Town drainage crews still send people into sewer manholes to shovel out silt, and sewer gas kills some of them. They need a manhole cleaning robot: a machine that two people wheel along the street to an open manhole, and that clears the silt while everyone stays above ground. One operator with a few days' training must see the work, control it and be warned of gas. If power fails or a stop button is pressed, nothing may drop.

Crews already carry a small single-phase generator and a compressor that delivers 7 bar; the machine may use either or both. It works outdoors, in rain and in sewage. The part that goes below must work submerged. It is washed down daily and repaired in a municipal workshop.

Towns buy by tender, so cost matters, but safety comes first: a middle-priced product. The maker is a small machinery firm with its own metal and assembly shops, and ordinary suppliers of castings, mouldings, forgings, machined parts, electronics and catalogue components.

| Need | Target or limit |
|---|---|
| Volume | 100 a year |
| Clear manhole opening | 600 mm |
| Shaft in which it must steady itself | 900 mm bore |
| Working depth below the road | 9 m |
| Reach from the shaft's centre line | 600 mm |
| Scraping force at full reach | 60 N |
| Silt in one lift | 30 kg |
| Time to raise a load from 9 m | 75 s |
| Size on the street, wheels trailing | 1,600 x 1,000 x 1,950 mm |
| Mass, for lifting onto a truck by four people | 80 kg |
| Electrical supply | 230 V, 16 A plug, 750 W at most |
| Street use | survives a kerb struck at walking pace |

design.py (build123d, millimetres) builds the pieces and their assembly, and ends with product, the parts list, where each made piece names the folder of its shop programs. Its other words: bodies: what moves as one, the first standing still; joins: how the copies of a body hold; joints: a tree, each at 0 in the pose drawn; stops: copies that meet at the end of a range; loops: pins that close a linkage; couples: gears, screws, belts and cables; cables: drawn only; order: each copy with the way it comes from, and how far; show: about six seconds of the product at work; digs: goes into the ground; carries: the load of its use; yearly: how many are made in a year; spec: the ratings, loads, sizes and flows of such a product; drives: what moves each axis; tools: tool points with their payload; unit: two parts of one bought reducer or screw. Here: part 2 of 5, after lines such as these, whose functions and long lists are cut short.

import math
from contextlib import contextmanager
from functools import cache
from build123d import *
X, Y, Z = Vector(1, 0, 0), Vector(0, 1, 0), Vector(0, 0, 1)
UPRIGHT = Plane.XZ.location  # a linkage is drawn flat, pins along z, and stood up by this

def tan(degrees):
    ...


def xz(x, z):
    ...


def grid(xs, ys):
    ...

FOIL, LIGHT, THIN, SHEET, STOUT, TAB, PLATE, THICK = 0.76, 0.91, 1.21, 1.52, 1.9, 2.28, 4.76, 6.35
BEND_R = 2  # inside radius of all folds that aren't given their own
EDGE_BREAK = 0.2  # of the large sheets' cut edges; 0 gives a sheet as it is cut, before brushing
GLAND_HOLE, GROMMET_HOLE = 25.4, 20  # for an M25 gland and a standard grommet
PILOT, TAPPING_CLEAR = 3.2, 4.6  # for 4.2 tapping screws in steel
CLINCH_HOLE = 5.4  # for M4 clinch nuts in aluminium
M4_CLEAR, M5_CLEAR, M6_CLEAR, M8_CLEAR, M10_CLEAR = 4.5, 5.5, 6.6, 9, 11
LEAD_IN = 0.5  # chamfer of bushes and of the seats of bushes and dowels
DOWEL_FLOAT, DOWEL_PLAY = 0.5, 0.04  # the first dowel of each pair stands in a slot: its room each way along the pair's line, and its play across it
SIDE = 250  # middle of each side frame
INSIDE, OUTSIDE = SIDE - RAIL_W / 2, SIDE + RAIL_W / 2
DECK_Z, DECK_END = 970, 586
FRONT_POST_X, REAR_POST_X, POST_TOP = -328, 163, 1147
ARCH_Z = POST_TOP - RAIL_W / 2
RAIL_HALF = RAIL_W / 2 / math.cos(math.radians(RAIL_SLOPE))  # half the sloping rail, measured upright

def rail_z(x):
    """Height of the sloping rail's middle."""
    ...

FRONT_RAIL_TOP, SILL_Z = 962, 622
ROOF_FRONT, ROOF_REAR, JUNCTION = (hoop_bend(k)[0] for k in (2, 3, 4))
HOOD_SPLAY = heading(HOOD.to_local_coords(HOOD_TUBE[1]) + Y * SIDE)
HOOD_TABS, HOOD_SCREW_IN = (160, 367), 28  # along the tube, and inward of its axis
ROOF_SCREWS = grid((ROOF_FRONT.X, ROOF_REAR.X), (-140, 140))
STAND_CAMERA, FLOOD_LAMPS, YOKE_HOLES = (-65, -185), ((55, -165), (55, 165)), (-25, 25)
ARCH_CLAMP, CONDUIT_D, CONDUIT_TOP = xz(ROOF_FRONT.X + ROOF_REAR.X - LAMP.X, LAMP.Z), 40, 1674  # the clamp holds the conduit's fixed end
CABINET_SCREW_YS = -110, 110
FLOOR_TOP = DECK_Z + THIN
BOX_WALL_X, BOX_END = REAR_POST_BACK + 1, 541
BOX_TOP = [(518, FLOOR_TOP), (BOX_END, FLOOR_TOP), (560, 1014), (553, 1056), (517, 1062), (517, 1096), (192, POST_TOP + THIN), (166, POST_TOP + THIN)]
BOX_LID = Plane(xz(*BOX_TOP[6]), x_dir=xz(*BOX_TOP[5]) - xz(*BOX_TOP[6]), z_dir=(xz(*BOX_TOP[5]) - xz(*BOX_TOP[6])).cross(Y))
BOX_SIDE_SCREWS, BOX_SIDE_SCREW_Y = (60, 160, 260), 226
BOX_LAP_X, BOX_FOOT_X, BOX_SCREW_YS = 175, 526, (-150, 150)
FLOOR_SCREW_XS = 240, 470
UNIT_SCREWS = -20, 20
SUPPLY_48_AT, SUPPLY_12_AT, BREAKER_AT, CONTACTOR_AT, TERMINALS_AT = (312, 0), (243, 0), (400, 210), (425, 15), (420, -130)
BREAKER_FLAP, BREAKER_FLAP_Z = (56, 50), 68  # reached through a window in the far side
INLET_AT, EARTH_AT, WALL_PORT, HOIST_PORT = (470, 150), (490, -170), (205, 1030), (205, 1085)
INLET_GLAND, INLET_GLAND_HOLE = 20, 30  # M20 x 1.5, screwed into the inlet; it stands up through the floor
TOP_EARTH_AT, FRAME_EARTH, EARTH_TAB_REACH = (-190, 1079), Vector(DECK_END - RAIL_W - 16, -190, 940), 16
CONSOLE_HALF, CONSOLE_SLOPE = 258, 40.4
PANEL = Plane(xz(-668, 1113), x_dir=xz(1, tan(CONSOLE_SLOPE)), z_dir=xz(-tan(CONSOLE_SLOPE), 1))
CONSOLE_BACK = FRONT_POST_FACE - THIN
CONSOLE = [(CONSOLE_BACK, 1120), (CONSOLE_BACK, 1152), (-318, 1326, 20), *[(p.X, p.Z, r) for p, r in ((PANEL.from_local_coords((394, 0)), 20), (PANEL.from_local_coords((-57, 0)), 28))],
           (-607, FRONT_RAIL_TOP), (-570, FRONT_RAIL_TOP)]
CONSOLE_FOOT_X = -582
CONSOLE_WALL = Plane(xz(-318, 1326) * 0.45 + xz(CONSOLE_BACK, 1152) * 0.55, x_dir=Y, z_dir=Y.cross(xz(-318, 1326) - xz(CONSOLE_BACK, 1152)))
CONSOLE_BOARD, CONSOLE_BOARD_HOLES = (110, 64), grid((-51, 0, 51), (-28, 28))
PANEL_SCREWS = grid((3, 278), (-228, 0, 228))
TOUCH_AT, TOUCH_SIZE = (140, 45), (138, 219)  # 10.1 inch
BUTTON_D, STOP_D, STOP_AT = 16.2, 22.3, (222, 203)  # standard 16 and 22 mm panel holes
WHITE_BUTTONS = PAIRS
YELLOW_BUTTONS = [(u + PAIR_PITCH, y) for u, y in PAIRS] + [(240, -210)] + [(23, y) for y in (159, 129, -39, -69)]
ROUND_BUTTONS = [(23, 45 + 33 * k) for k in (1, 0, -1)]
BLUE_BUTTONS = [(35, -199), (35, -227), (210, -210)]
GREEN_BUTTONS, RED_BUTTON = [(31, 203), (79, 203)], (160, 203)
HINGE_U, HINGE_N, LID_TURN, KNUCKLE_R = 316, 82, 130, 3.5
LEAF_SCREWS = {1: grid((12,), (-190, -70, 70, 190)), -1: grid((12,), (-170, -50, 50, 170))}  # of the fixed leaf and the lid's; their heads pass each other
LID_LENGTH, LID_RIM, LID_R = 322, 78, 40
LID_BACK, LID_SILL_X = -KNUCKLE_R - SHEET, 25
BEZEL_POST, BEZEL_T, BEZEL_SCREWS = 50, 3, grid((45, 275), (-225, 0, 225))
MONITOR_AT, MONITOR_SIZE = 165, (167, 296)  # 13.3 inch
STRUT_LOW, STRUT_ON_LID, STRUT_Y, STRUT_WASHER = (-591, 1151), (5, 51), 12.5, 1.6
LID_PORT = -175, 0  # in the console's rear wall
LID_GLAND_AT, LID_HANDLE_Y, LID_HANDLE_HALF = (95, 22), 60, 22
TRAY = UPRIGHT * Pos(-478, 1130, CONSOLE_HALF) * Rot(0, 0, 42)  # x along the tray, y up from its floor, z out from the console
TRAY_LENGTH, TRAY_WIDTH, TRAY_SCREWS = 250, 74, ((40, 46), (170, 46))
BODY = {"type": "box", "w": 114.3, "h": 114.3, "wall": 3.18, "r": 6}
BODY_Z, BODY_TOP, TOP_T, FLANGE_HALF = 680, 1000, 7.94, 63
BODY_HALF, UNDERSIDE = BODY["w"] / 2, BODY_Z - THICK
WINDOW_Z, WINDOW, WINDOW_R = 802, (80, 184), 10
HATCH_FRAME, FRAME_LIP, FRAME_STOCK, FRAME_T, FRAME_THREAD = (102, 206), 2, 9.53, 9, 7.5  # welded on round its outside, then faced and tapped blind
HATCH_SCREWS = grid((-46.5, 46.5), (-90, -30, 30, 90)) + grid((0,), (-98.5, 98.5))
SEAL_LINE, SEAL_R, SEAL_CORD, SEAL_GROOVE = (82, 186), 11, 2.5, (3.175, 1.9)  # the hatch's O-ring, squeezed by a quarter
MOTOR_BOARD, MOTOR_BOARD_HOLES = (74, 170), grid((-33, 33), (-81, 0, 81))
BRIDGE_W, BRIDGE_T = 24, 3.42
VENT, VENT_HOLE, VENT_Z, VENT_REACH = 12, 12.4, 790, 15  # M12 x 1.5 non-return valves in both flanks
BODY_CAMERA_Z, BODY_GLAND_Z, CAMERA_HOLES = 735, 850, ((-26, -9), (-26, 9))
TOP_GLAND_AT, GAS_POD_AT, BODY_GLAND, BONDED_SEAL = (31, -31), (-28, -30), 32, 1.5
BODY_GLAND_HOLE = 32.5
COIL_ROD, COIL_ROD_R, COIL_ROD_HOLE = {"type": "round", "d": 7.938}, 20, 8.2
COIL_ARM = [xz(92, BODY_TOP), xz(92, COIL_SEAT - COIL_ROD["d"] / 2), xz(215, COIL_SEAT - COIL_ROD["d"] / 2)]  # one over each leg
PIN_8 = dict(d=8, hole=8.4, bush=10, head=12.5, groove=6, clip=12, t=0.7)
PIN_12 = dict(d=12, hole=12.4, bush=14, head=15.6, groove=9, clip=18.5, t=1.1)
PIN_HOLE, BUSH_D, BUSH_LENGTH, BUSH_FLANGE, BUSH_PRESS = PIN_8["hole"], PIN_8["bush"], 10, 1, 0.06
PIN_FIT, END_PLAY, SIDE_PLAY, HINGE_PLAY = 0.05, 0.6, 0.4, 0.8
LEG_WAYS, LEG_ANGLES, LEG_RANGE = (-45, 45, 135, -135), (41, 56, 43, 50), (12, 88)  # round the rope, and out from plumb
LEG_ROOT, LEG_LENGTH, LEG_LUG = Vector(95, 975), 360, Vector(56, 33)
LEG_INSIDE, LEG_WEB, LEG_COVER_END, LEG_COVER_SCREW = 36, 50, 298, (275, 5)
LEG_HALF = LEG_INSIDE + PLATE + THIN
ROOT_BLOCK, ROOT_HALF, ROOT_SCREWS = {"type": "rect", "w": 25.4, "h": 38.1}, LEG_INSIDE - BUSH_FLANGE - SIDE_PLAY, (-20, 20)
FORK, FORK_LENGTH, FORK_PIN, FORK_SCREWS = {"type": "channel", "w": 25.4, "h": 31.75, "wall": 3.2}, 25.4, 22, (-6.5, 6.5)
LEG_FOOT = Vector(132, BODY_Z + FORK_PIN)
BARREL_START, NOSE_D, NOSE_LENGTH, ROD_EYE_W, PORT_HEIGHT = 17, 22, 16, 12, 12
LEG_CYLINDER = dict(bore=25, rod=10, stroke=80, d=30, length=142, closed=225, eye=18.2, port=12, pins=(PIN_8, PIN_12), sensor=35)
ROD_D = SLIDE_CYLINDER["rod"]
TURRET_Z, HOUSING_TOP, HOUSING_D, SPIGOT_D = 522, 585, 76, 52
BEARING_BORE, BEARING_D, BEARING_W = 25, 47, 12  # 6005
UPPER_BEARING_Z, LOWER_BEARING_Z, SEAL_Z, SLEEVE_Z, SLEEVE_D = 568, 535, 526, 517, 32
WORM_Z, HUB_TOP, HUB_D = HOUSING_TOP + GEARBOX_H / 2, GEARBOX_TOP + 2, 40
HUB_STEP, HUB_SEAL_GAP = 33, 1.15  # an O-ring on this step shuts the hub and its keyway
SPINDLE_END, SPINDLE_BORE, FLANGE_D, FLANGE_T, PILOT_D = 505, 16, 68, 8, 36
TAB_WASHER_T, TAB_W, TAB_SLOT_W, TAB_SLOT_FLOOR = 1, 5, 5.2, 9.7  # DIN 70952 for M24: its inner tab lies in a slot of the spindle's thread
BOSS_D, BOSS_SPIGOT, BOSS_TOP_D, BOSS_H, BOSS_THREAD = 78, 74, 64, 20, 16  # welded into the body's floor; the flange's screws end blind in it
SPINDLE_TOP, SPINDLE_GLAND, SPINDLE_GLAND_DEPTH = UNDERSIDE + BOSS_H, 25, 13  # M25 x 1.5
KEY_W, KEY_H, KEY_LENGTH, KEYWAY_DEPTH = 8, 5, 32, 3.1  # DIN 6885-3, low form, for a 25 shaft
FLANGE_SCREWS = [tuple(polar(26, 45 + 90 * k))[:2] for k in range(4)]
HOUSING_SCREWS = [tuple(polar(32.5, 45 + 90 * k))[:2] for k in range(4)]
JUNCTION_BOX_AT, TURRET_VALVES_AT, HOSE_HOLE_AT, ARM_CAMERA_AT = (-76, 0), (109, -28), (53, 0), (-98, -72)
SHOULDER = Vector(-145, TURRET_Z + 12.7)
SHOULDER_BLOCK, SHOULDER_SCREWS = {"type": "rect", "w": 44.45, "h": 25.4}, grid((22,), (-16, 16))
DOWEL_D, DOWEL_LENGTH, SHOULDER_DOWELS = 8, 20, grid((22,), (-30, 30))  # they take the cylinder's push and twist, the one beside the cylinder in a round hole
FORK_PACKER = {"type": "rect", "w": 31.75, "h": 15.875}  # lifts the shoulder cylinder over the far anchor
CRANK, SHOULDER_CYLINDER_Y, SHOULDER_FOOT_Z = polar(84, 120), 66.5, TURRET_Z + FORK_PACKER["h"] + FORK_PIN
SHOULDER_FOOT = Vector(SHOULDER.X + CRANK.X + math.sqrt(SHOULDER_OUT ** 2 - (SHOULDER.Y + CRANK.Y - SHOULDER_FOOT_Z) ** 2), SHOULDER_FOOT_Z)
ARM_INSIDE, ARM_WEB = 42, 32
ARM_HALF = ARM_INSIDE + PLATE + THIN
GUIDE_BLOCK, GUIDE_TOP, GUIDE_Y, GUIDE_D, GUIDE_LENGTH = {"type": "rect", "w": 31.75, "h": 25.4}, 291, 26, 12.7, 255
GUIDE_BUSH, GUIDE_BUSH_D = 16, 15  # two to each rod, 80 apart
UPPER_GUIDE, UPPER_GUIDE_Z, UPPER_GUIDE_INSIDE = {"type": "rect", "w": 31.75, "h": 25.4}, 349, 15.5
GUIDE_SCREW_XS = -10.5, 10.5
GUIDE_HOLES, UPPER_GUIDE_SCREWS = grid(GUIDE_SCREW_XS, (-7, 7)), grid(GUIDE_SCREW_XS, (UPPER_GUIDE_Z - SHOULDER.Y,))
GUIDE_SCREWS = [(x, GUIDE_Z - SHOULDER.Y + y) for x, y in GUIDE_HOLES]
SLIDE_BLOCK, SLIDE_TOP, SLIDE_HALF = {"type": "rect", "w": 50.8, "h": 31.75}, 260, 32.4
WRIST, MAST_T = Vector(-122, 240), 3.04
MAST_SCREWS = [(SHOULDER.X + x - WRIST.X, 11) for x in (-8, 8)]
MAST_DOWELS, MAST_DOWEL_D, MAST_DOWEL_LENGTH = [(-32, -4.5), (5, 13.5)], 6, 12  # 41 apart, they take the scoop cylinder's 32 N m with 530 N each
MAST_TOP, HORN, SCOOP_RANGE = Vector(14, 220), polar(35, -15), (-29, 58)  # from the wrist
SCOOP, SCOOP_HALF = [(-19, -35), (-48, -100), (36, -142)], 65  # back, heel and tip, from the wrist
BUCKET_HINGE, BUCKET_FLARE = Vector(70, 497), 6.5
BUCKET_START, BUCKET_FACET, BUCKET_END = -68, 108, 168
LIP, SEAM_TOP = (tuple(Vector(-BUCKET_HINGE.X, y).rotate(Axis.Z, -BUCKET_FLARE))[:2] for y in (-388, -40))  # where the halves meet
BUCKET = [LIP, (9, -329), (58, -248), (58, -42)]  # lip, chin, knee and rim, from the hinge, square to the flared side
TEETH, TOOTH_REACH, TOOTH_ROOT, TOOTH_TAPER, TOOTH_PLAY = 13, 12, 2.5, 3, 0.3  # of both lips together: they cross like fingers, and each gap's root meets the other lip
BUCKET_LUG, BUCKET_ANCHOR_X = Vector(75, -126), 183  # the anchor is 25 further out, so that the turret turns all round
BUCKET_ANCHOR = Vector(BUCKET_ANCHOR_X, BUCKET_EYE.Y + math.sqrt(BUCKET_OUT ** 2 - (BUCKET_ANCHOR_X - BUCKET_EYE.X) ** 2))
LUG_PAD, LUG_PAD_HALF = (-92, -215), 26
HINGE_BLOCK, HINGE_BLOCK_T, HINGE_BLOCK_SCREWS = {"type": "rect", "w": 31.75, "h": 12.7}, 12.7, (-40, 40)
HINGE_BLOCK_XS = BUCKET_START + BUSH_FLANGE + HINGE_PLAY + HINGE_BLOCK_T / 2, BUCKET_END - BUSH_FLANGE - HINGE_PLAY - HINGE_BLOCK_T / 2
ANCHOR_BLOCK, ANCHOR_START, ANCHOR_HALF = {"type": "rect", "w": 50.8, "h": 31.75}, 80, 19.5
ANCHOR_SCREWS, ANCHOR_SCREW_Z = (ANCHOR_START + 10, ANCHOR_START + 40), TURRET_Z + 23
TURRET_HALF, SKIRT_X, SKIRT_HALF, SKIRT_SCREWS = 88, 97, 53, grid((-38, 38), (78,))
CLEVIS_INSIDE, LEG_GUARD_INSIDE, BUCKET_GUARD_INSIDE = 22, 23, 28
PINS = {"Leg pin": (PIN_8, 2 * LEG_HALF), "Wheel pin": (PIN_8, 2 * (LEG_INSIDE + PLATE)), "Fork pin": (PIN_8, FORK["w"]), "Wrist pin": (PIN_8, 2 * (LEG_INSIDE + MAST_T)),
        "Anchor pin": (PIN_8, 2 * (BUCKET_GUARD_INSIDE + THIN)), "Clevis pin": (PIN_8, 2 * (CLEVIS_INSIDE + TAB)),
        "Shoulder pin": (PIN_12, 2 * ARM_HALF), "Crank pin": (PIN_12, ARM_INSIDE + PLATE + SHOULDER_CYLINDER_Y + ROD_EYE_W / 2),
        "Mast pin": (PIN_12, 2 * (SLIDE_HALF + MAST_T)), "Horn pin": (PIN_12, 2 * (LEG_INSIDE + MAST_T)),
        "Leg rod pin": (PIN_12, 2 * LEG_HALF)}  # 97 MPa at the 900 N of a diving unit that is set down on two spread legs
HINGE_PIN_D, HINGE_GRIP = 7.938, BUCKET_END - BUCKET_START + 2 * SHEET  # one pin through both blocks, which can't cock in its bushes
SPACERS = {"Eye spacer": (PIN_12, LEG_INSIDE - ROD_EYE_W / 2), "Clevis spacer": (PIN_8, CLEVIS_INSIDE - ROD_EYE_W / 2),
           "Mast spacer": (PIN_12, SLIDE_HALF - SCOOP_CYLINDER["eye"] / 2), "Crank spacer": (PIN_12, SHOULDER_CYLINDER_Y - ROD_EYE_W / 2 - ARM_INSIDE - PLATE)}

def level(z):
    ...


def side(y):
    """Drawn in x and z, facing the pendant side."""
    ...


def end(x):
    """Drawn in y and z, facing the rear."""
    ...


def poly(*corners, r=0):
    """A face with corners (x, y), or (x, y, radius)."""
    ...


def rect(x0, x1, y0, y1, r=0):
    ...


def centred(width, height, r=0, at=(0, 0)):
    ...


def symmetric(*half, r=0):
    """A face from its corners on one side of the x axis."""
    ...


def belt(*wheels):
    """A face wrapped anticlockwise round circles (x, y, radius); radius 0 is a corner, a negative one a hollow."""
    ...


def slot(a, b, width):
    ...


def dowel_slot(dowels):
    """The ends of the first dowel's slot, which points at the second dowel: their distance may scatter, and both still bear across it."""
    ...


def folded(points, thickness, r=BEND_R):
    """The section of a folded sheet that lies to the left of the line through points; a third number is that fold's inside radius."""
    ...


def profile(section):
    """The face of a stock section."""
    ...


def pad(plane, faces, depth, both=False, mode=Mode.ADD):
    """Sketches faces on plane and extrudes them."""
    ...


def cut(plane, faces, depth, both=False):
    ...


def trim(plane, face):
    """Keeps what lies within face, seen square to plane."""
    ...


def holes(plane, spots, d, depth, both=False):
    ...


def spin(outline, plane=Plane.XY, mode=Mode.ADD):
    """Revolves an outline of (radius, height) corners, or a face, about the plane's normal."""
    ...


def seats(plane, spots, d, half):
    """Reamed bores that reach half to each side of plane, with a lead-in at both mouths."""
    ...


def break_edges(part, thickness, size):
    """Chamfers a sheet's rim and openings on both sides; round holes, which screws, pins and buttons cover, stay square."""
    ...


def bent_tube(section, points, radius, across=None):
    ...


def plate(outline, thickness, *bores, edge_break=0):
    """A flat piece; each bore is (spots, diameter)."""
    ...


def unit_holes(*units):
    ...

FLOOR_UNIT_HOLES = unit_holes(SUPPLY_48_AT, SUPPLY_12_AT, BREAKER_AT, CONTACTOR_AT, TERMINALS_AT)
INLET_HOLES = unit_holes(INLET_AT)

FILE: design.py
def make_box_floor(edge_break=EDGE_BREAK):
    with BuildPart() as part:
        pad(side(0), folded([(BOX_WALL_X, 1140), (BOX_WALL_X, DECK_Z), (BOX_END, DECK_Z)], THIN), INSIDE - 2, both=True)
        pad(level(DECK_Z), rect(BOX_WALL_X + 7, BOX_END, -OUTSIDE, OUTSIDE), THIN)
        holes(level(DECK_Z), grid(FLOOR_SCREW_XS, (-SIDE, SIDE)), TAPPING_CLEAR, THIN)
        holes(level(DECK_Z), FLOOR_UNIT_HOLES + INLET_HOLES + [EARTH_AT] + grid((BOX_FOOT_X,), BOX_SCREW_YS), M4_CLEAR, THIN)
        holes(level(DECK_Z), [INLET_AT], INLET_GLAND_HOLE, THIN)
        holes(end(BOX_WALL_X), [WALL_PORT, HOIST_PORT], GLAND_HOLE, THIN)
        break_edges(part, THIN, edge_break)
    return part.part


def make_box_top(edge_break=EDGE_BREAK):
    low, high = xz(*BOX_TOP[1]), xz(*BOX_TOP[2])
    tail = Plane((low + high) / 2, x_dir=Y, z_dir=Y.cross(high - low))
    with BuildPart() as part:
        pad(side(0), folded(BOX_TOP, THIN), OUTSIDE - THIN - BEND_R, both=True)
        holes(level(POST_TOP), grid((BOX_LAP_X,), BOX_SCREW_YS), TAPPING_CLEAR, THIN)
        holes(level(FLOOR_TOP), grid((BOX_FOOT_X,), BOX_SCREW_YS), CLINCH_HOLE, THIN)
        holes(BOX_LID, grid(BOX_SIDE_SCREWS, (-BOX_SIDE_SCREW_Y, BOX_SIDE_SCREW_Y)), CLINCH_HOLE, -THIN)
        holes(end(BOX_TOP[4][0]), [TOP_EARTH_AT], M4_CLEAR, -THIN)
        vents = [poly((s * y, -12), (s * (y + 8), -12), (s * (y + 24), 12), (s * (y + 16), 12)) for s in (-1, 1) for y in range(60, 220, 20)]
        cut(tail, vents, -THIN)
        break_edges(part, THIN, edge_break)
    return part.part


def box_side(hand, edge_break):
    """hand 1 is the far side; the wall hangs from a flange that lies on the box's top."""
    crest = [BOX_LID.from_local_coords((a, 0, -BEND_R - 2)) for a in (2, 326)]
    outline = [(BOX_WALL_X + 1, FLOOR_TOP), *BOX_TOP[1:5], *[(p.X, p.Z) for p in crest[::-1]], (BOX_WALL_X + 1, crest[0].Z)]
    section = [(OUTSIDE, -BEND_R - 4), (OUTSIDE, THIN), (BOX_SIDE_SCREW_Y - 10, THIN)]
    with BuildPart() as part:
        pad(side(OUTSIDE), poly(*outline), THIN)
        pad(Plane(BOX_LID.location * end(2).location), folded(section, THIN), 324)
        holes(BOX_LID, grid(BOX_SIDE_SCREWS, (BOX_SIDE_SCREW_Y,)), M4_CLEAR, THIN)
        cut(side(OUTSIDE), [poly((x, 983), (x + 11, 983), (x + 31, 1000), (x + 20, 1000)) for x in range(212, 500, 23)], THIN)
        if hand < 0:
            mirror(about=Plane.XZ, mode=Mode.REPLACE)
        else:
            cut(side(OUTSIDE), centred(BREAKER_FLAP[0] + 16, BREAKER_FLAP[1] + 10, 5, (BREAKER_AT[0], FLOOR_TOP + BREAKER_FLAP_Z)), THIN)
        break_edges(part, THIN, edge_break)
    return part.part


def make_near_box_side(edge_break=EDGE_BREAK):
    return box_side(-1, edge_break)


def make_far_box_side(edge_break=EDGE_BREAK):
    return box_side(1, edge_break)


HOOD_TAB_SPOTS = [Pos(0, s * SIDE) * Rot(0, 0, -s * HOOD_SPLAY) * Pos(a, 0) * Rot(0, 0, 90 + 90 * s) for s in (-1, 1) for a in HOOD_TABS]
HOOD_SCREWS = [tuple((spot * Pos(0, HOOD_SCREW_IN)).position)[:2] for spot in HOOD_TAB_SPOTS]


def make_hood(edge_break=EDGE_BREAK):
    def edge(a, inward=0):
        return SIDE - a * tan(HOOD_SPLAY) - 14 - inward
    with BuildPart() as part:
        pad(Plane.XY, symmetric((92, 92), (52, 105), (52, edge(52)), (412, edge(412), 25), r=5), LIGHT)
        for s in (-1, 1):
            cut(Plane.XY, [centred(12, 26, 1, (a, s * edge(a, 33))) for a in range(271, 360, 29)], LIGHT)
            cut(Plane.XY, [centred(9, 9, 1, (a, s * edge(a, 22))) for a in (113, 129)], LIGHT)
        holes(Plane.XY, HOOD_SCREWS, TAPPING_CLEAR, LIGHT)
        break_edges(part, LIGHT, edge_break)
    return part.part


YOKE_SCREWS = [(x + step, y) for x, y in (STAND_CAMERA, *FLOOD_LAMPS) for step in YOKE_HOLES]


def make_roof(edge_break=EDGE_BREAK):
    with BuildPart() as part:
        pad(Plane.XY, symmetric((ROOF_FRONT.X - 10, 165), (-200, INSIDE), (80, INSIDE), (ROOF_REAR.X + 10, 160), r=10), THIN)
        holes(Plane.XY, ROOF_SCREWS, TAPPING_CLEAR, THIN)
        holes(Plane.XY, YOKE_SCREWS, M4_CLEAR, THIN)
        break_edges(part, THIN, edge_break)
    return part.part


def make_console_shell(edge_break=EDGE_BREAK):
    low, high = xz(*CONSOLE[5]), xz(*CONSOLE[4][:2])
    chin = Plane(low, x_dir=high - low, z_dir=Y.cross(low - high))
    with BuildPart() as part:
        pad(side(0), folded(CONSOLE, SHEET), CONSOLE_HALF - SHEET, both=True)
        for s in (-1, 1):  # both feet pass between the sloping rails
            cut(Plane(chin.location * Pos(0, s * SIDE, 0)), centred(16, 40), 60, both=True)
            cut(level(FRONT_RAIL_TOP), centred(100, 40, at=(CONSOLE_FOOT_X + 25, s * SIDE)), 3)
            cut(CONSOLE_WALL, centred(40, 100, at=(s * SIDE, -120)), 15, both=True)
        cut(PANEL, rect(10, 268, -240, 240, 6), -SHEET)
        holes(PANEL, PANEL_SCREWS, CLINCH_HOLE, -SHEET)
        cut(chin, [slot((52, y + dy), (78, y + dy), 4) for y, dy in grid(range(-150, 151, 30), (-5, 5))], 2, both=True)
        holes(level(FRONT_RAIL_TOP), grid((CONSOLE_FOOT_X,), CABINET_SCREW_YS), TAPPING_CLEAR, SHEET)
        holes(end(CONSOLE_BACK), grid(CABINET_SCREW_YS, (ARCH_Z,)), TAPPING_CLEAR, -SHEET)
        holes(CONSOLE_WALL, CONSOLE_BOARD_HOLES, 4.2, -SHEET)
        holes(CONSOLE_WALL, [LID_PORT], GLAND_HOLE, -SHEET)
        break_edges(part, SHEET, edge_break)
    return part.part


def console_cheek(edge_break, *bores):
    def on_rail(x):
        return x, rail_z(x) + RAIL_HALF + 0.3
    corners = [(x, z, r + SHEET) for x, z, r in CONSOLE[2:5]]
    return plate(poly(on_rail(CONSOLE_BACK - 1), *corners, on_rail(-607)), SHEET, ([STRUT_LOW], 6.2), *bores, edge_break=edge_break)


def make_near_console_cheek(edge_break=EDGE_BREAK):
    return console_cheek(edge_break, ([tuple((UPRIGHT.inverse() * TRAY * Pos(*spot)).position)[:2] for spot in TRAY_SCREWS], CLINCH_HOLE))


def make_far_console_cheek(edge_break=EDGE_BREAK):
    return console_cheek(edge_break)


def make_header(edge_break=EDGE_BREAK):
    """Stands on the console behind the panel and carries the lid's hinge."""
    back, half, top = HINGE_U - 3, 244, HINGE_N - KNUCKLE_R
    with BuildPart() as part:
        pad(Plane.XY, folded([(292, -half), (back, -half), (back, half), (292, half)], SHEET), top - 6)
        pad(side(0), folded([(back, 0), (back, top), (293, top)], SHEET), half - 6, both=True)
        holes(level(top), [(HINGE_U - x, y) for x, y in LEAF_SCREWS[1]], CLINCH_HOLE, -SHEET)
        break_edges(part, SHEET, edge_break)
    return part.part


def make_button_panel(edge_break=EDGE_BREAK):
    buttons = WHITE_BUTTONS + YELLOW_BUTTONS + ROUND_BUTTONS + BLUE_BUTTONS + GREEN_BUTTONS + [RED_BUTTON]
    with BuildPart() as part:
        pad(Plane.XY, rect(-8, 288, -254, 254, 4), TAB)
        cut(Plane.XY, centred(*TOUCH_SIZE, 2, TOUCH_AT), TAB)
        holes(Plane.XY, buttons, BUTTON_D, TAB)
        holes(Plane.XY, [STOP_AT], STOP_D, TAB)
        holes(Plane.XY, PANEL_SCREWS, M4_CLEAR, TAB)
        break_edges(part, TAB, edge_break)
    return part.part


def make_lid_shell(edge_break=EDGE_BREAK):
    with BuildPart() as part:
        pad(Plane.XY, folded([(0, LID_BACK), (LID_LENGTH, LID_BACK, LID_R), (LID_LENGTH, LID_RIM)], SHEET), CONSOLE_HALF - SHEET, both=True)
        holes(side(LID_BACK), BEZEL_SCREWS, 7.1, -SHEET)
        holes(side(LID_BACK), LEAF_SCREWS[-1], CLINCH_HOLE, -SHEET)
        holes(end(LID_LENGTH), grid((LID_HANDLE_Y,), (-LID_HANDLE_HALF, LID_HANDLE_HALF)), M4_CLEAR, -SHEET)
        break_edges(part, SHEET, edge_break)
    return part.part


def lid_cheek(edge_break, *bores):
    outline = poly((0, LID_BACK), (LID_LENGTH, LID_BACK, LID_R + SHEET), (LID_LENGTH, LID_RIM), (-10, LID_RIM, 3), (-10, 20, 10))
    return plate(outline, SHEET, ([STRUT_ON_LID], 6.2), *bores, edge_break=edge_break)


def make_near_lid_cheek(edge_break=EDGE_BREAK):
    return lid_cheek(edge_break, ([LID_GLAND_AT], GLAND_HOLE))


def make_far_lid_cheek(edge_break=EDGE_BREAK):
    return lid_cheek(edge_break)


def make_lid_sill(edge_break=EDGE_BREAK):
    return plate(rect(-KNUCKLE_R, LID_RIM - 10, SHEET - CONSOLE_HALF, CONSOLE_HALF - SHEET), SHEET, edge_break=edge_break)


def make_bezel():
    with BuildPart() as part:
        pad(Plane.XY, rect(28, LID_LENGTH - 4, -255, 255, 3), BEZEL_T)
        cut(Plane.XY, centred(*MONITOR_SIZE, 2, (MONITOR_AT, 0)), BEZEL_T)
        holes(Plane.XY, BEZEL_SCREWS, M4_CLEAR, BEZEL_T)
    return part.part


def make_pendant_tray(edge_break=EDGE_BREAK):
    with BuildPart() as part:
        pad(end(5), folded([(56, 0), (0, 0), (0, TRAY_WIDTH), (26, TRAY_WIDTH)][::-1], SHEET), TRAY_LENGTH - 5)
        pad(level(6), folded([(0, 40), (0, 0), (20, 0)], SHEET), TRAY_WIDTH - 12)
        cut(Plane.XY, rect(198, TRAY_LENGTH, 0, 56), 7)  # clears the hoop
        holes(Plane.XY, TRAY_SCREWS, M4_CLEAR, SHEET)
        break_edges(part, SHEET, edge_break)
    return part.part


# ================================================================ diving unit: body and legs
BODY_FACES = [Plane((0, 0, WINDOW_Z), x_dir=(s, 0, 0), z_dir=(0, -s, 0)).offset(BODY_HALF) for s in (1, -1)]  # with the hatches
BODY_FLANKS = [Plane((s * BODY_HALF, 0, 0), x_dir=-Z, z_dir=(s, 0, 0)) for s in (1, -1)]  # with cameras and glands


def make_body_tube():
    """The sealed valve and driver box."""
    with BuildPart() as part:
        pad(level(BODY_Z), profile(BODY), BODY_TOP - BODY_Z)
        for face in BODY_FACES:
            cut(face, centred(*WINDOW, WINDOW_R), -BODY["wall"])
        for flank in BODY_FLANKS:
            holes(flank, [(-BODY_GLAND_Z, 0)], BODY_GLAND_HOLE, -BODY["wall"])
            holes(flank, [(-VENT_Z, 0)], VENT_HOLE, -BODY["wall"])
    return part.part


def make_hatch_frame(thickness=FRAME_T):
    with BuildPart() as part:
        pad(Plane.XY, centred(*HATCH_FRAME, 5), thickness)
        cut(Plane.XY, centred(*(size - 2 * FRAME_LIP for size in WINDOW), WINDOW_R - FRAME_LIP), thickness)
        if thickness == FRAME_T:
            holes(level(FRAME_T), HATCH_SCREWS, 4, -FRAME_THREAD)
    return part.part


def make_valve_bridge():
    """Welded in between the body's flanks."""
    return plate(centred(BODY["w"] - 2 * BODY["wall"] - 0.2, BRIDGE_W), BRIDGE_T, (grid(UNIT_SCREWS, (0,)), M4_CLEAR))


def make_coil_arm():
    """Four of them carry the conduit's coils."""
    return bent_tube(COIL_ROD, COIL_ARM, COIL_ROD_R)


def make_camera_pad():
    """Welded on all round, so that no thread pierces the body."""
    return plate(rect(-33, 7, -16, 16, 4), THICK, (CAMERA_HOLES, 4))


def star(reach, half, r):
    """The body's square with an arm to each leg."""
    root = FLANGE_HALF * math.sqrt(2) - half
    arm = [(root, -half, 4), (reach, -half, r), (reach, half, r), (root, half, 4)]
    return poly(*[(*tuple(Vector(x, y).rotate(Axis.Z, 45 + 90 * k))[:2], radius) for k in range(4) for x, y, radius in arm])


def on_legs(spots):
    return [tuple(Vector(*spot).rotate(Axis.Z, way))[:2] for way in LEG_WAYS for spot in spots]


def make_top_plate():
    screws = on_legs(grid((LEG_ROOT.X,), ROOT_SCREWS))
    return plate(star(LEG_ROOT.X + 13, ROOT_HALF, 5), TOP_T, (screws, M6_CLEAR), ([(0, 0)], 10), ([TOP_GLAND_AT], CONDUIT_D), ([GAS_POD_AT], 16),
                 (on_legs([(COIL_ARM[0].X, 0)]), COIL_ROD_HOLE))


def make_bottom_plate():
    screws = on_legs([(LEG_FOOT.X + step, 0) for step in FORK_SCREWS])
    return plate(star(LEG_FOOT.X + 14, 28, 12), THICK, (screws, 5), ([(0, 0)], BOSS_SPIGOT + 0.3))


BOSS = [(PILOT_D / 2 + 0.55, 0), (BOSS_SPIGOT / 2 - LEAD_IN, 0), (BOSS_SPIGOT / 2, LEAD_IN), (BOSS_SPIGOT / 2, THICK), (BOSS_D / 2, THICK), (BOSS_D / 2, THICK + 3),
        (BOSS_TOP_D / 2, THICK + 3), (BOSS_TOP_D / 2, BOSS_H), (PILOT_D / 2, BOSS_H), (PILOT_D / 2, 1.5)]  # the O-ring's lead-in is 20 degrees, ISO 3601-2


def make_spindle_boss():
    with BuildPart() as part:
        spin(BOSS)
        holes(Plane.XY, FLANGE_SCREWS, 6, BOSS_THREAD)
    return part.part


def make_hatch(*bores):
    """Comes off when the two leg cylinders beside it are unpinned at their feet."""
    half = [(57, -108, 8), (68, -88, 10), (68, -62, 10), (80, -48, 10), (80, 8, 10), (68, 22, 10), (68, 88, 10), (57, 108, 8)]
    width, depth = SEAL_GROOVE
    outer, inner = (centred(*(size + grow for size in SEAL_LINE), SEAL_R + grow / 2) for grow in (width, -width))
    with BuildPart() as part:
        pad(Plane.XY, poly(*half, *[(-x, y, r) for x, y, r in half[::-1]]), PLATE)
        cut(Plane.XY, Face(outer.outer_wire(), [inner.outer_wire()]), depth)
        for spots, d in ((HATCH_SCREWS, M4_CLEAR), *bores):
            holes(Plane.XY, spots, d, PLATE)
    return part.part


def make_valve_hatch():
    """A plain cover: nothing is plumbed or wired to it."""
    return make_hatch()


def make_board_hatch():
    return make_hatch((MOTOR_BOARD_HOLES, 3.2))


def block(section, half, x, y):
    """Bar stock along z, its middle at x, y."""
    pad(Plane((x, y, 0)), profile(section), half, both=True)


ROOT_RISE = BODY_TOP - LEG_ROOT.Y


def make_root_block():
    with BuildPart() as part:
        block(ROOT_BLOCK, ROOT_HALF, 0, ROOT_RISE - ROOT_BLOCK["h"] / 2)
        seats(Plane.XY, [(0, 0)], BUSH_D, ROOT_HALF)
        holes(side(ROOT_RISE), grid((0,), ROOT_SCREWS), 6, 16)
    return part.part


def make_cylinder_fork():
    with BuildPart() as part:
        pad(level(0), profile(FORK), FORK_LENGTH / 2, both=True)
        holes(end(0), [(FORK_PIN, 0)], 8, FORK["w"], both=True)
        holes(side(0), grid((0,), FORK_SCREWS), M5_CLEAR, -FORK["wall"])
    return part.part


def make_fork_packer():
    with BuildPart() as part:
        block(FORK_PACKER, FORK["w"] / 2, 0, FORK_PACKER["h"] / 2)
        holes(side(0), grid(FORK_SCREWS, (0,)), M5_CLEAR, -FORK_PACKER["h"])
    return part.part


def make_leg_plate():
    outline = belt((0, 0, 20), (LEG_LENGTH, 0, 18), (125, 60, -40), (LEG_LUG.X, LEG_LUG.Y, 14.5))
    return plate(outline, PLATE, ([(0, 0), (LEG_LENGTH, 0)], PIN_8["d"]), ([LEG_LUG], PIN_12["d"]), ([LEG_COVER_SCREW], M4_CLEAR))


def trough(start, length, web, edge, half, thickness):
    """A folded U along x: its web's outside at y = web, its cheeks' outsides at z = +-half, reaching to y = edge."""
    corners = [(edge, -half), (web, -half), (web, half), (edge, half)]
    pad(end(start), folded(corners if web > edge else corners[::-1], thickness), length)


def make_leg_cover(edge_break=EDGE_BREAK):
    web = LEG_WEB + THIN
    with BuildPart() as part:
        trough(-30, LEG_COVER_END + 30, web, -30, LEG_HALF, THIN)
        trim(Plane.XY, belt((0, 0, 28), (80, -46, -40), (LEG_COVER_END - 12, -6, 0), (LEG_COVER_END, LEG_WEB - 6, 0), (LEG_COVER_END, web + 1, 0), (40, web + 1, 0), (40, LEG_WEB - 6, 0)))
        holes(Plane.XY, [(0, 0)], PIN_HOLE, LEG_HALF, both=True)
        holes(Plane.XY, [LEG_LUG], PIN_12["hole"], LEG_HALF, both=True)
        holes(Plane.XY, [LEG_COVER_SCREW], M4_CLEAR, LEG_HALF, both=True)
        cut(side(web), [slot((95, z), (235, z), 4) for z in (-12, 12)], THIN)
        break_edges(part, THIN, edge_break)
    return part.part


def nose_face(cylinder):
    return BARREL_START + cylinder["length"]


def make_leg_guard():
    """Clamped under the leg cylinder's nose nut."""
    nose, web, half = nose_face(LEG_CYLINDER), -19 - THIN, LEG_GUARD_INSIDE + THIN
    with BuildPart() as part:
        trough(-8, nose + 4, web, 16, half, THIN)
        cut(Plane.XY, poly((-9, -10), (10, -10, 3), (16, 17), (-9, 17)), half, both=True)
        pad(level(0), folded([(nose - 20, web), (nose + THIN, web), (nose + THIN, 17)], THIN), half - 5, both=True)
        cut(end(nose), slot((0, 0), (30, 0), NOSE_D + 0.3), THIN)
        cut(side(web), slot((25, 0), (115, 0), 4), -THIN)
        cut(Plane.XY, [slot((x, -8), (x + 14, 9), 3) for x in (108, 120)], half, both=True)
    return part.part


def pin_outline(name):
    """Head, shank, groove for the clip and a lead-in."""
    size, grip = PINS[name]
    r, head, root = (size["d"] - PIN_FIT) / 2, size["head"] / 2, size["groove"] / 2
    groove = -grip - END_PLAY
    far, tip = groove - size["t"] - 0.05, groove - 0.375 * size["d"]
    return [(0, 2.5), (head - 0.5, 2.5), (head, 2), (head, 0), (r, 0), (r, groove), (root, groove), (root, far), (r, far), (r, tip + 0.6), (r - 0.6, tip), (0, tip)]


def turned(outline):
    with BuildPart() as part:
        spin(outline)
    return part.part


def make_pin(name):
    return turned(pin_outline(name))


HINGE_GROOVE = (HINGE_GRIP + END_PLAY) / 2, (HINGE_GRIP + END_PLAY) / 2 + PIN_8["t"] + 0.05
HINGE_PIN_END = [(HINGE_PIN_D / 2, HINGE_GROOVE[0]), (PIN_8["groove"] / 2, HINGE_GROOVE[0]), (PIN_8["groove"] / 2, HINGE_GROOVE[1]), (HINGE_PIN_D / 2, HINGE_GROOVE[1]),
                 (HINGE_PIN_D / 2, HINGE_GROOVE[0] + 2.4), (HINGE_PIN_D / 2 - 0.6, HINGE_GROOVE[0] + 3), (0, HINGE_GROOVE[0] + 3)]


def make_hinge_pin():
    """Bright bar, with a clip at each end."""
    return turned(HINGE_PIN_END + [(r, -z) for r, z in HINGE_PIN_END[::-1]])


def sleeve_outline(bore, d, length, edge=0.3):
    return [(bore / 2, 0), (d / 2 - edge, 0), (d / 2, edge), (d / 2, length - edge), (d / 2 - edge, length), (bore / 2, length)]


def spacer_outline(name):
    size, gap = SPACERS[name]
    return sleeve_outline(size["d"] + 0.2, size["head"], gap - SIDE_PLAY)


def make_spacer(name):
    return turned(spacer_outline(name))


# ================================================================ diving unit: swing
O_RING_Z, O_RING_ROOT, O_RING_GROOVE = UNDERSIDE + 6, PILOT_D - 2.4, 2
THREAD_TOP = SLEEVE_Z + 2

SPINDLE = [(SPINDLE_BORE / 2, SPINDLE_END), (11, SPINDLE_END), (12, SPINDLE_END + 1), (12, THREAD_TOP + 3), (BEARING_BORE / 2, THREAD_TOP + 5),
           (BEARING_BORE / 2, HUB_TOP), (HUB_STEP / 2, HUB_TOP), (HUB_STEP / 2, HUB_TOP + HUB_SEAL_GAP), (HUB_D / 2, HUB_TOP + HUB_SEAL_GAP), (HUB_D / 2, UNDERSIDE - FLANGE_T), (FLANGE_D / 2 - 0.5, UNDERSIDE - FLANGE_T),
           (FLANGE_D / 2, UNDERSIDE - FLANGE_T + 0.5), (FLANGE_D / 2, UNDERSIDE), (PILOT_D / 2 - 0.04, UNDERSIDE),
           (PILOT_D / 2 - 0.04, O_RING_Z - O_RING_GROOVE / 2), (O_RING_ROOT / 2, O_RING_Z - O_RING_GROOVE / 2), (O_RING_ROOT / 2, O_RING_Z + O_RING_GROOVE / 2),
           (PILOT_D / 2 - 0.04, O_RING_Z + O_RING_GROOVE / 2), (PILOT_D / 2 - 0.04, SPINDLE_TOP - 0.8), (PILOT_D / 2 - 0.5, SPINDLE_TOP), (SPINDLE_BORE / 2, SPINDLE_TOP)]
TAB_SLOT = (0, SPINDLE_END - TAB_SLOT_W), (0, SLEEVE_Z), TAB_SLOT_W
KEY_SHAPE = (0, WORM_Z - (KEY_LENGTH - KEY_W) / 2), (0, WORM_Z + (KEY_LENGTH - KEY_W) / 2), KEY_W


def make_spindle():
    """Fixed under the body; hose and cable pass through it. M24 x 1.5 at its lower end, slotted for the tab washer."""
    with BuildPart() as part:
        spin(SPINDLE)
        holes(level(UNDERSIDE), FLANGE_SCREWS, M6_CLEAR, -FLANGE_T)
        holes(level(SPINDLE_TOP), [(0, 0)], SPINDLE_GLAND, -SPINDLE_GLAND_DEPTH)
        cut(end(BEARING_BORE / 2 - KEYWAY_DEPTH), slot(*KEY_SHAPE), KEYWAY_DEPTH)
        cut(end(TAB_SLOT_FLOOR), slot(*TAB_SLOT), KEYWAY_DEPTH)
    return part.part


SEAT, SPIGOT_END = BEARING_D / 2 - 0.01, TURRET_Z - 3  # P7
HOUSING = [(SEAT + 0.5, SPIGOT_END), (SPIGOT_D / 2 - 0.6, SPIGOT_END), (SPIGOT_D / 2 - 0.1, SPIGOT_END + 0.5), (SPIGOT_D / 2 - 0.1, TURRET_Z), (HOUSING_D / 2 - 0.5, TURRET_Z),
           (HOUSING_D / 2, TURRET_Z + 0.5), (HOUSING_D / 2, HOUSING_TOP - 0.5), (HOUSING_D / 2 - 0.5, HOUSING_TOP), (SEAT + 0.5, HOUSING_TOP), (SEAT, HOUSING_TOP - 0.5),
           (SEAT, UPPER_BEARING_Z), (SEAT - 2.5, UPPER_BEARING_Z), (SEAT - 2.5, LOWER_BEARING_Z + BEARING_W), (SEAT, LOWER_BEARING_Z + BEARING_W), (SEAT, SPIGOT_END + 0.5)]
BEARING_SPACER = sleeve_outline(BEARING_BORE + 0.1, 31, UPPER_BEARING_Z - LOWER_BEARING_Z - BEARING_W)
SEAL_SLEEVE = sleeve_outline(BEARING_BORE + 0.1, SLEEVE_D, LOWER_BEARING_Z - SLEEVE_Z, 1)
SLEEVE_RECESS = BEARING_BORE + 2.4, O_RING_GROOVE  # for the O-ring on the spindle; the bearing closes it


def make_swing_housing():
    with BuildPart() as part:
        spin(HOUSING)
        holes(level(TURRET_Z), HOUSING_SCREWS, M5_CLEAR, HOUSING_TOP - TURRET_Z)
    return part.part


def make_bearing_spacer():
    return turned(BEARING_SPACER)


def make_seal_sleeve():
    with BuildPart() as part:
        spin(SEAL_SLEEVE)
        holes(level(LOWER_BEARING_Z - SLEEVE_Z), [(0, 0)], SLEEVE_RECESS[0], -SLEEVE_RECESS[1])
    return part.part


SHOULDER_BLOCK_HOLES, DOWEL_HOLES = ([(SHOULDER.X + x, y) for x, y in spots] for spots in (SHOULDER_SCREWS, SHOULDER_DOWELS))
HINGE_BLOCK_HOLES = grid(HINGE_BLOCK_XS, HINGE_BLOCK_SCREWS)
ANCHOR_HOLES = [(0, s * y) for s in (-1, 1) for y in ANCHOR_SCREWS]
SHOULDER_FORK_HOLES = [(SHOULDER_FOOT.X + step, SHOULDER_CYLINDER_Y) for step in FORK_SCREWS]
ARM_CAMERA_HOLES = [(ARM_CAMERA_AT[0] - x, ARM_CAMERA_AT[1] - y) for x, y in CAMERA_HOLES]


def make_turret_plate():
    ear = ANCHOR_START + ANCHOR_BLOCK["w"]
    with BuildPart() as part:
        pad(Plane.XY, symmetric((-133, 40), (-106, 40), (-106, TURRET_HALF), (-42, TURRET_HALF), (-26, ear), (26, ear), (42, TURRET_HALF), (BUCKET_END - 2, TURRET_HALF), r=5), THICK)
        holes(Plane.XY, [(0, 0)], SPIGOT_D, THICK)
        holes(Plane.XY, [HOSE_HOLE_AT], GROMMET_HOLE, THICK)
        holes(Plane.XY, HOUSING_SCREWS + HINGE_BLOCK_HOLES, M5_CLEAR, THICK)
        holes(Plane.XY, SHOULDER_BLOCK_HOLES + ANCHOR_HOLES, M6_CLEAR, THICK)
        seats(level(THICK / 2), DOWEL_HOLES[1:], DOWEL_D, THICK / 2)
        cut(Plane.XY, slot(*dowel_slot(DOWEL_HOLES), DOWEL_D + DOWEL_PLAY), THICK)
        chamfer(part.faces().sort_by(Axis.Z)[0].inner_wires().sort_by_distance(DOWEL_HOLES[0])[0].edges(), LEAD_IN)  # the dowels come from below
        holes(Plane.XY, unit_holes(TURRET_VALVES_AT) + [(JUNCTION_BOX_AT[0], JUNCTION_BOX_AT[1] + y) for y in UNIT_SCREWS], M4_CLEAR, THICK)
        holes(Plane.XY, SHOULDER_FORK_HOLES, 5, THICK)
        holes(Plane.XY, ARM_CAMERA_HOLES + [(SKIRT_X + x, s * y) for x, y in SKIRT_SCREWS for s in (-1, 1)], 4, THICK)
    return part.part


def make_turret_skirt():
    with BuildPart() as part:
        pad(end(-SKIRT_HALF), folded([(TURRET_HALF, -40), (TURRET_HALF, 0), (TURRET_HALF - 18, 0)], SHEET), 2 * SKIRT_HALF)
        trim(side(0), poly((-SKIRT_HALF, 1), (-SKIRT_HALF, -40, 8), (SKIRT_HALF, -40, 8), (SKIRT_HALF, 1)))
        holes(Plane.XY, SKIRT_SCREWS, M4_CLEAR, -SHEET)
    return part.part


# ================================================================ diving unit: arm
SHOULDER_HALF = ARM_INSIDE - BUSH_FLANGE - SIDE_PLAY


def make_shoulder_block():
    with BuildPart() as part:
        block(SHOULDER_BLOCK, SHOULDER_HALF, (SHOULDER_BLOCK["w"] - SHOULDER_BLOCK["h"]) / 2, 0)
        seats(Plane.XY, [(0, 0)], PIN_12["bush"], SHOULDER_HALF)
        seats(side(0), SHOULDER_DOWELS, DOWEL_D, SHOULDER_BLOCK["h"] / 2)
        holes(side(0), SHOULDER_SCREWS, 6, SHOULDER_BLOCK["h"], both=True)
    return part.part


def make_arm_plate(edge_break=EDGE_BREAK):
    foot = GUIDE_TOP - GUIDE_BLOCK["h"] - 2 - SHOULDER.Y
    with BuildPart() as part:
        pad(Plane.XY, belt((-13, foot + 5, 5), (13, foot + 5, 5), (0, 0, 18), (CRANK.X, CRANK.Y, 14), (-49, -5, -30)), PLATE)
        holes(Plane.XY, [(0, 0), CRANK], PIN_12["d"], PLATE)
        holes(Plane.XY, GUIDE_SCREWS + UPPER_GUIDE_SCREWS, M5_CLEAR, PLATE)
        cut(Plane.XY, slot((0, -50), (0, -165), 14), PLATE)
        break_edges(part, PLATE, edge_break)
    return part.part


def make_arm_cover(edge_break=EDGE_BREAK):
    """Drawn with x down the arm and y toward the bucket."""
    web, length = -ARM_WEB - THIN, SHOULDER.Y - GUIDE_TOP + GUIDE_BLOCK["h"]
    with BuildPart() as part:
        trough(-20, length + 20, web, 20, ARM_HALF, THIN)
        trim(Plane.XY, poly((-17, -17, 16), (15, -17, 8), (24, 5 - ARM_WEB), (24, web - 1), (length, web - 1), (length, 18, 3), (length - 36, 18, 3), (length - 44, -6, 3),
                            (198, -6, 2), (198, -18, 2), (174, -18, 2), (174, 0, 2), (60, 0, 2), (60, -6, 2), (30, -6, 3), (17, 17, 12), (-17, 17, 16)))
        holes(Plane.XY, [(0, 0)], PIN_12["hole"], ARM_HALF, both=True)
        holes(Plane.XY, [(-y, x) for x, y in GUIDE_SCREWS], M5_CLEAR, ARM_HALF, both=True)
        cut(side(web), [slot((x, -12), (x, 12), 3) for x in range(50, 250, 37)], -THIN)
        break_edges(part, THIN, edge_break)
    return part.part


def make_guide_block():
    with BuildPart() as part:
        block(GUIDE_BLOCK, ARM_INSIDE, 0, 0)
        holes(side(0), [(0, 0)], NOSE_D, GUIDE_BLOCK["h"], both=True)  # M22 x 1.5
        seats(side(0), grid((0,), (-GUIDE_Y, GUIDE_Y)), GUIDE_BUSH_D, GUIDE_BLOCK["h"] / 2)
        for s in (-1, 1):
            holes(level(s * ARM_INSIDE), GUIDE_HOLES, 5, -s * 13)
    return part.part


def make_upper_guide():
    """Carries a rod's second bush; it is lined up on the rod before its screws are tightened."""
    with BuildPart() as part:
        pad(level(UPPER_GUIDE_INSIDE), profile(UPPER_GUIDE), ARM_INSIDE - UPPER_GUIDE_INSIDE)
        seats(side(0), [(0, GUIDE_Y)], GUIDE_BUSH_D, UPPER_GUIDE["h"] / 2)
        holes(level(ARM_INSIDE), grid(GUIDE_SCREW_XS, (0,)), 5, -12)
    return part.part


SLIDE_OFFSET = SHOULDER.X - WRIST.X
SLIDE_CENTRE = SLIDE_OFFSET + (SLIDE_BLOCK["w"] - GUIDE_BLOCK["w"]) / 2, SLIDE_TOP - SLIDE_BLOCK["h"] / 2 - WRIST.Y
DOWEL_SEAT = [(0, 0), (MAST_DOWEL_D / 2 + LEAD_IN, 0), (MAST_DOWEL_D / 2, LEAD_IN), (MAST_DOWEL_D / 2, MAST_DOWEL_LENGTH), (0, MAST_DOWEL_LENGTH)]


def make_slide_block():
    with BuildPart() as part:
        block(SLIDE_BLOCK, SLIDE_HALF, *SLIDE_CENTRE)
        seats(Plane.XY, [(0, 0)], BUSH_D, SLIDE_HALF)
        holes(side(0), [(SLIDE_OFFSET, 0)], ROD_D, SLIDE_BLOCK["h"], both=True)  # M10 x 1.25
        holes(side(0), grid((SLIDE_OFFSET,), (-GUIDE_Y, GUIDE_Y)), M6_CLEAR, SLIDE_BLOCK["h"], both=True)
        for s in (-1, 1):
            holes(level(s * SLIDE_HALF), MAST_SCREWS, 5, -s * 12)
            for spot in MAST_DOWELS:
                spin(DOWEL_SEAT, Plane((*spot, s * SLIDE_HALF), z_dir=-s * Z), Mode.SUBTRACT)
    return part.part


GUIDE_ROD = [(0, GUIDE_LENGTH), (GUIDE_D / 2 - 0.6, GUIDE_LENGTH), (GUIDE_D / 2, GUIDE_LENGTH - 0.6), (GUIDE_D / 2, 0.4), (GUIDE_D / 2 - 0.4, 0), (0, 0)]
GUIDE_THREAD = 17


def make_guide_rod():
    with BuildPart() as part:
        spin(GUIDE_ROD)
        holes(Plane.XY, [(0, 0)], 6, GUIDE_THREAD)
    return part.part


def make_mast():
    """Rides on the slide and carries the scoop cylinder."""
    outline = belt((*MAST_DOWELS[0], 7), (0, 0, 11), (9, 40, 6), (MAST_TOP.X, MAST_TOP.Y, 12), (3, 170, 8), (-9, 24, -4), (-34, 16, 4))
    with BuildPart() as part:
        pad(Plane.XY, outline, MAST_T)
        holes(Plane.XY, [(0, 0)], BUSH_D + 5.4, MAST_T)
        holes(Plane.XY, [MAST_TOP], PIN_12["hole"], MAST_T)
        holes(Plane.XY, MAST_SCREWS, M5_CLEAR, MAST_T)
        holes(Plane.XY, MAST_DOWELS[1:], MAST_DOWEL_D, MAST_T)
        cut(Plane.XY, slot(*dowel_slot(MAST_DOWELS), MAST_DOWEL_D + DOWEL_PLAY), MAST_T)
    return part.part


def strip_plane(a, b):
    """The outer face of a folded sheet between its corners a and b: x from a toward b, y against the piece's z, z into the sheet."""
    way = Vector(*b[:2]) - Vector(*a[:2])
    return Plane(Vector(*a[:2]), x_dir=way, z_dir=Z.cross(way))


def teeth(length, spots, width):
    """The gaps between the teeth of an edge at x = length."""
    return [poly((length + 1, y - width / 2), (length + 1, y + width / 2), (length - 12, y + width / 2 - 4), (length - 12, y - width / 2 + 4)) for y in spots]


def make_scoop():
    back, blade = strip_plane(*SCOOP[:2]), strip_plane(*SCOOP[1:])
    high, long = (math.dist(a, b) for a, b in zip(SCOOP, SCOOP[1:]))
    with BuildPart() as part:
        pad(Plane.XY, folded(SCOOP, SHEET), SCOOP_HALF - 6, both=True)
        pad(Plane(blade.location * end(7).location), folded([(-SCOOP_HALF, 46), (-SCOOP_HALF, 0), (SCOOP_HALF, 0), (SCOOP_HALF, 46)], SHEET), long - 23)
        cut(Plane(blade.location * side(0).location), poly((28, 47), (long - 15, 9), (long - 15, 47)), SCOOP_HALF, both=True)
        cut(back, [poly((-1, s * 44), (-1, s * SCOOP_HALF), (42, s * SCOOP_HALF)) for s in (-1, 1)], SHEET)
        cut(back, [slot((14, y), (high - 16, y), 5) for y in (-18, 18)], SHEET)
        cut(blade, teeth(long, (-36, -12, 12, 36), 14), SHEET)
    return part.part


def make_scoop_lug():
    """Runs on round the scoop's heel as a gusset."""
    back, blade = strip_plane(*SCOOP[:2]), strip_plane(*SCOOP[1:])
    seam = [face.from_local_coords((a, 0, SHEET)) for face, a in ((back, 0), (back, math.dist(*SCOOP[:2]) - 6), (blade, 6), (blade, 40))]
    outline = belt(*[(point.X, point.Y, 0) for point in seam], (14, -76, -30), (HORN.X, HORN.Y, 12), (0, 0, 12))
    return plate(outline, MAST_T, ([(0, 0)], PIN_HOLE), ([HORN], PIN_12["hole"]))


# ================================================================ diving unit: bucket; x outward from the hinge, y up, z along the hinge
def lip_gaps(hand):
    """The gaps of one lip, drawn from the keel inward. The two halves have them in turn."""
    pitch, gaps = (BUCKET_END - BUCKET_START) / TEETH, []
    for k in range(-(hand < 0), TEETH + 1, 2):
        low, high = -BUCKET_END + k * pitch - TOOTH_PLAY, -BUCKET_END + (k + 1) * pitch + TOOTH_PLAY
        corners = [(TOOTH_ROOT, high), (0, high), (-TOOTH_REACH, high + TOOTH_TAPER), (-TOOTH_REACH, low - TOOTH_TAPER), (0, low), (TOOTH_ROOT, low)]
        gaps.append(poly(*corners))
    return gaps


def bucket_shell(hand, edge_break):
    """hand 1 is the far half. The rear corner is cut away for the facet."""
    lip, chin, face = (strip_plane(a, b) for a, b in zip(BUCKET, BUCKET[1:]))
    low, slope, high = (math.dist(a, b) for a, b in zip(BUCKET, BUCKET[1:]))
    rear, facet = -BUCKET_END, -BUCKET_FACET
    with BuildPart() as part:
        pad(level(BUCKET_START), folded([tuple(lip.from_local_coords((-TOOTH_REACH, 0)))[:2], *BUCKET[1:]], STOUT), BUCKET_END - BUCKET_START)
        cut(lip, rect(low - 3, low + 3, rear, rear + 1.5), 4, both=True)
        cut(chin, poly((-1, rear), (-1, rear + 1.5), (2, rear + 1.5), (slope - 2, facet), (slope + 1, facet), (slope + 1, rear)), 4, both=True)
        cut(face, rect(-1, high, rear, facet), 4, both=True)
        cut(lip, lip_gaps(hand), STOUT)
        cut(face, [slot((a, s * 36), (a, s * 58), 3) for s in (-1, 1) for a in range(98, 135, 12)], STOUT)
        if hand < 0:
            mirror(about=Plane.XY, mode=Mode.REPLACE)
        break_edges(part, STOUT, edge_break)
    return part.part


def make_near_bucket_shell(edge_break=EDGE_BREAK):
    return bucket_shell(-1, edge_break)


def make_far_bucket_shell(edge_break=EDGE_BREAK):
    return bucket_shell(1, edge_break)


RIM, EAR_FOOT = BUCKET[3][1], 30


def make_bucket_end(edge_break=EDGE_BREAK):
    outline = belt(*[(x, y, 0) for x, y in BUCKET], (EAR_FOOT, RIM, 0), (0, 0, 11), (-45, RIM, 0), (*SEAM_TOP, 0))
    return plate(outline, SHEET, ([(0, 0)], PIN_HOLE), edge_break=edge_break)


def bucket_nose(hand, edge_break):
    """The rear wall and the facet that joins it to the shell."""
    (chin_x, chin_y), (face_x, knee_y) = BUCKET[1:3]
    fold, width = chin_x - 3, math.hypot(face_x - chin_x, BUCKET_END - BUCKET_FACET)
    facet = Plane((chin_x, 0, BUCKET_END), x_dir=(face_x - chin_x, 0, BUCKET_FACET - BUCKET_END), z_dir=(BUCKET_END - BUCKET_FACET, 0, face_x - chin_x))
    with BuildPart() as part:
        pad(level(BUCKET_END), belt((*LIP, 0), (fold, chin_y, 0), (fold, RIM + 12, 0), (0, 0, 11), (-45, RIM, 0), (*SEAM_TOP, 0)), SHEET)
        pad(side(RIM), folded([(fold, BUCKET_END), (chin_x, BUCKET_END), (face_x, BUCKET_FACET)], SHEET), RIM - chin_y)
        cut(facet, poly((3, chin_y), (width, chin_y), (width, knee_y)), 4, both=True)
        holes(level(BUCKET_END), [(0, 0)], PIN_HOLE, SHEET)
        if hand < 0:
            mirror(about=Plane.XY, mode=Mode.REPLACE)
        break_edges(part, SHEET, edge_break)
    return part.part


def make_near_bucket_nose(edge_break=EDGE_BREAK):
    return bucket_nose(-1, edge_break)


def make_far_bucket_nose(edge_break=EDGE_BREAK):
    return bucket_nose(1, edge_break)


LUG_FOOT, LUG_NOTCH = BUCKET[3][0] + THIN - BUCKET_LUG.X, 22
LUG = [(-26, LUG_FOOT), (-26, 24, 22), (40, 24, 30), (62, LUG_FOOT)]  # from its pin, with x down the bucket and y outward


def make_lug_pad():
    return plate(rect(*LUG_PAD[::-1], -LUG_PAD_HALF, LUG_PAD_HALF, 2), THIN)


def make_bucket_lug():
    return plate(poly(*LUG), TAB, ([(0, 0)], PIN_HOLE))


def make_lug_cover():
    """A strap over both lugs, notched for the rod above and to drain below."""
    half = CLEVIS_INSIDE + TAB
    with BuildPart() as part:
        pad(Plane.XY, folded([(LUG[0][0], LUG_FOOT + 2), *LUG[1:3], (LUG[3][0] - 2.2, LUG_FOOT + 4.1)], THIN), half, both=True)
        cut(Plane.XY, rect(-30, -4, LUG_FOOT, 30), LUG_NOTCH / 2, both=True)
        cut(side(24), [slot((1, z), (19, z), 3) for z in (-9, 9)], -THIN)
        cut(strip_plane(*LUG[2:]), rect(30, 50, -LUG_NOTCH / 2, LUG_NOTCH / 2), THIN)
    return part.part


HINGE_DROP = TURRET_Z - THICK - BUCKET_HINGE.Y


def make_hinge_block():
    """Along z; x is up, from the hinges."""
    with BuildPart() as part:
        block(HINGE_BLOCK, BUCKET_HINGE.X + 12, HINGE_DROP - HINGE_BLOCK["w"] / 2, 0)
        seats(side(0), grid((0,), (-BUCKET_HINGE.X, BUCKET_HINGE.X)), BUSH_D, HINGE_BLOCK_T / 2)
        holes(end(HINGE_DROP), grid((0,), HINGE_BLOCK_SCREWS), 5, -13)
    return part.part


ANCHOR_CENTRE = ANCHOR_START + ANCHOR_BLOCK["w"] / 2, TURRET_Z + ANCHOR_BLOCK["h"] / 2


def make_anchor_block():
    with BuildPart() as part:
        block(ANCHOR_BLOCK, ANCHOR_HALF, *ANCHOR_CENTRE)
        holes(Plane.XY, grid(ANCHOR_SCREWS, (ANCHOR_SCREW_Z,)), 6, ANCHOR_HALF, both=True)
        holes(side(TURRET_Z), grid(ANCHOR_SCREWS, (0,)), 6, -13)
    return part.part


def make_anchor_plate():
    x, y, outer = BUCKET_ANCHOR.X, BUCKET_ANCHOR.Y, ANCHOR_START + ANCHOR_BLOCK["w"]
    outline = poly((ANCHOR_START, TURRET_Z), (outer, TURRET_Z), (x + 12, 640, 60), (x + 12, y + 12, 11), (x - 12, y + 12, 11), (x - 15, 650, 60), (125, 565, 30), (ANCHOR_START, 554, 4))
    return plate(outline, PLATE, ([BUCKET_ANCHOR], PIN_HOLE), (grid(ANCHOR_SCREWS, (ANCHOR_SCREW_Z,)), M6_CLEAR))
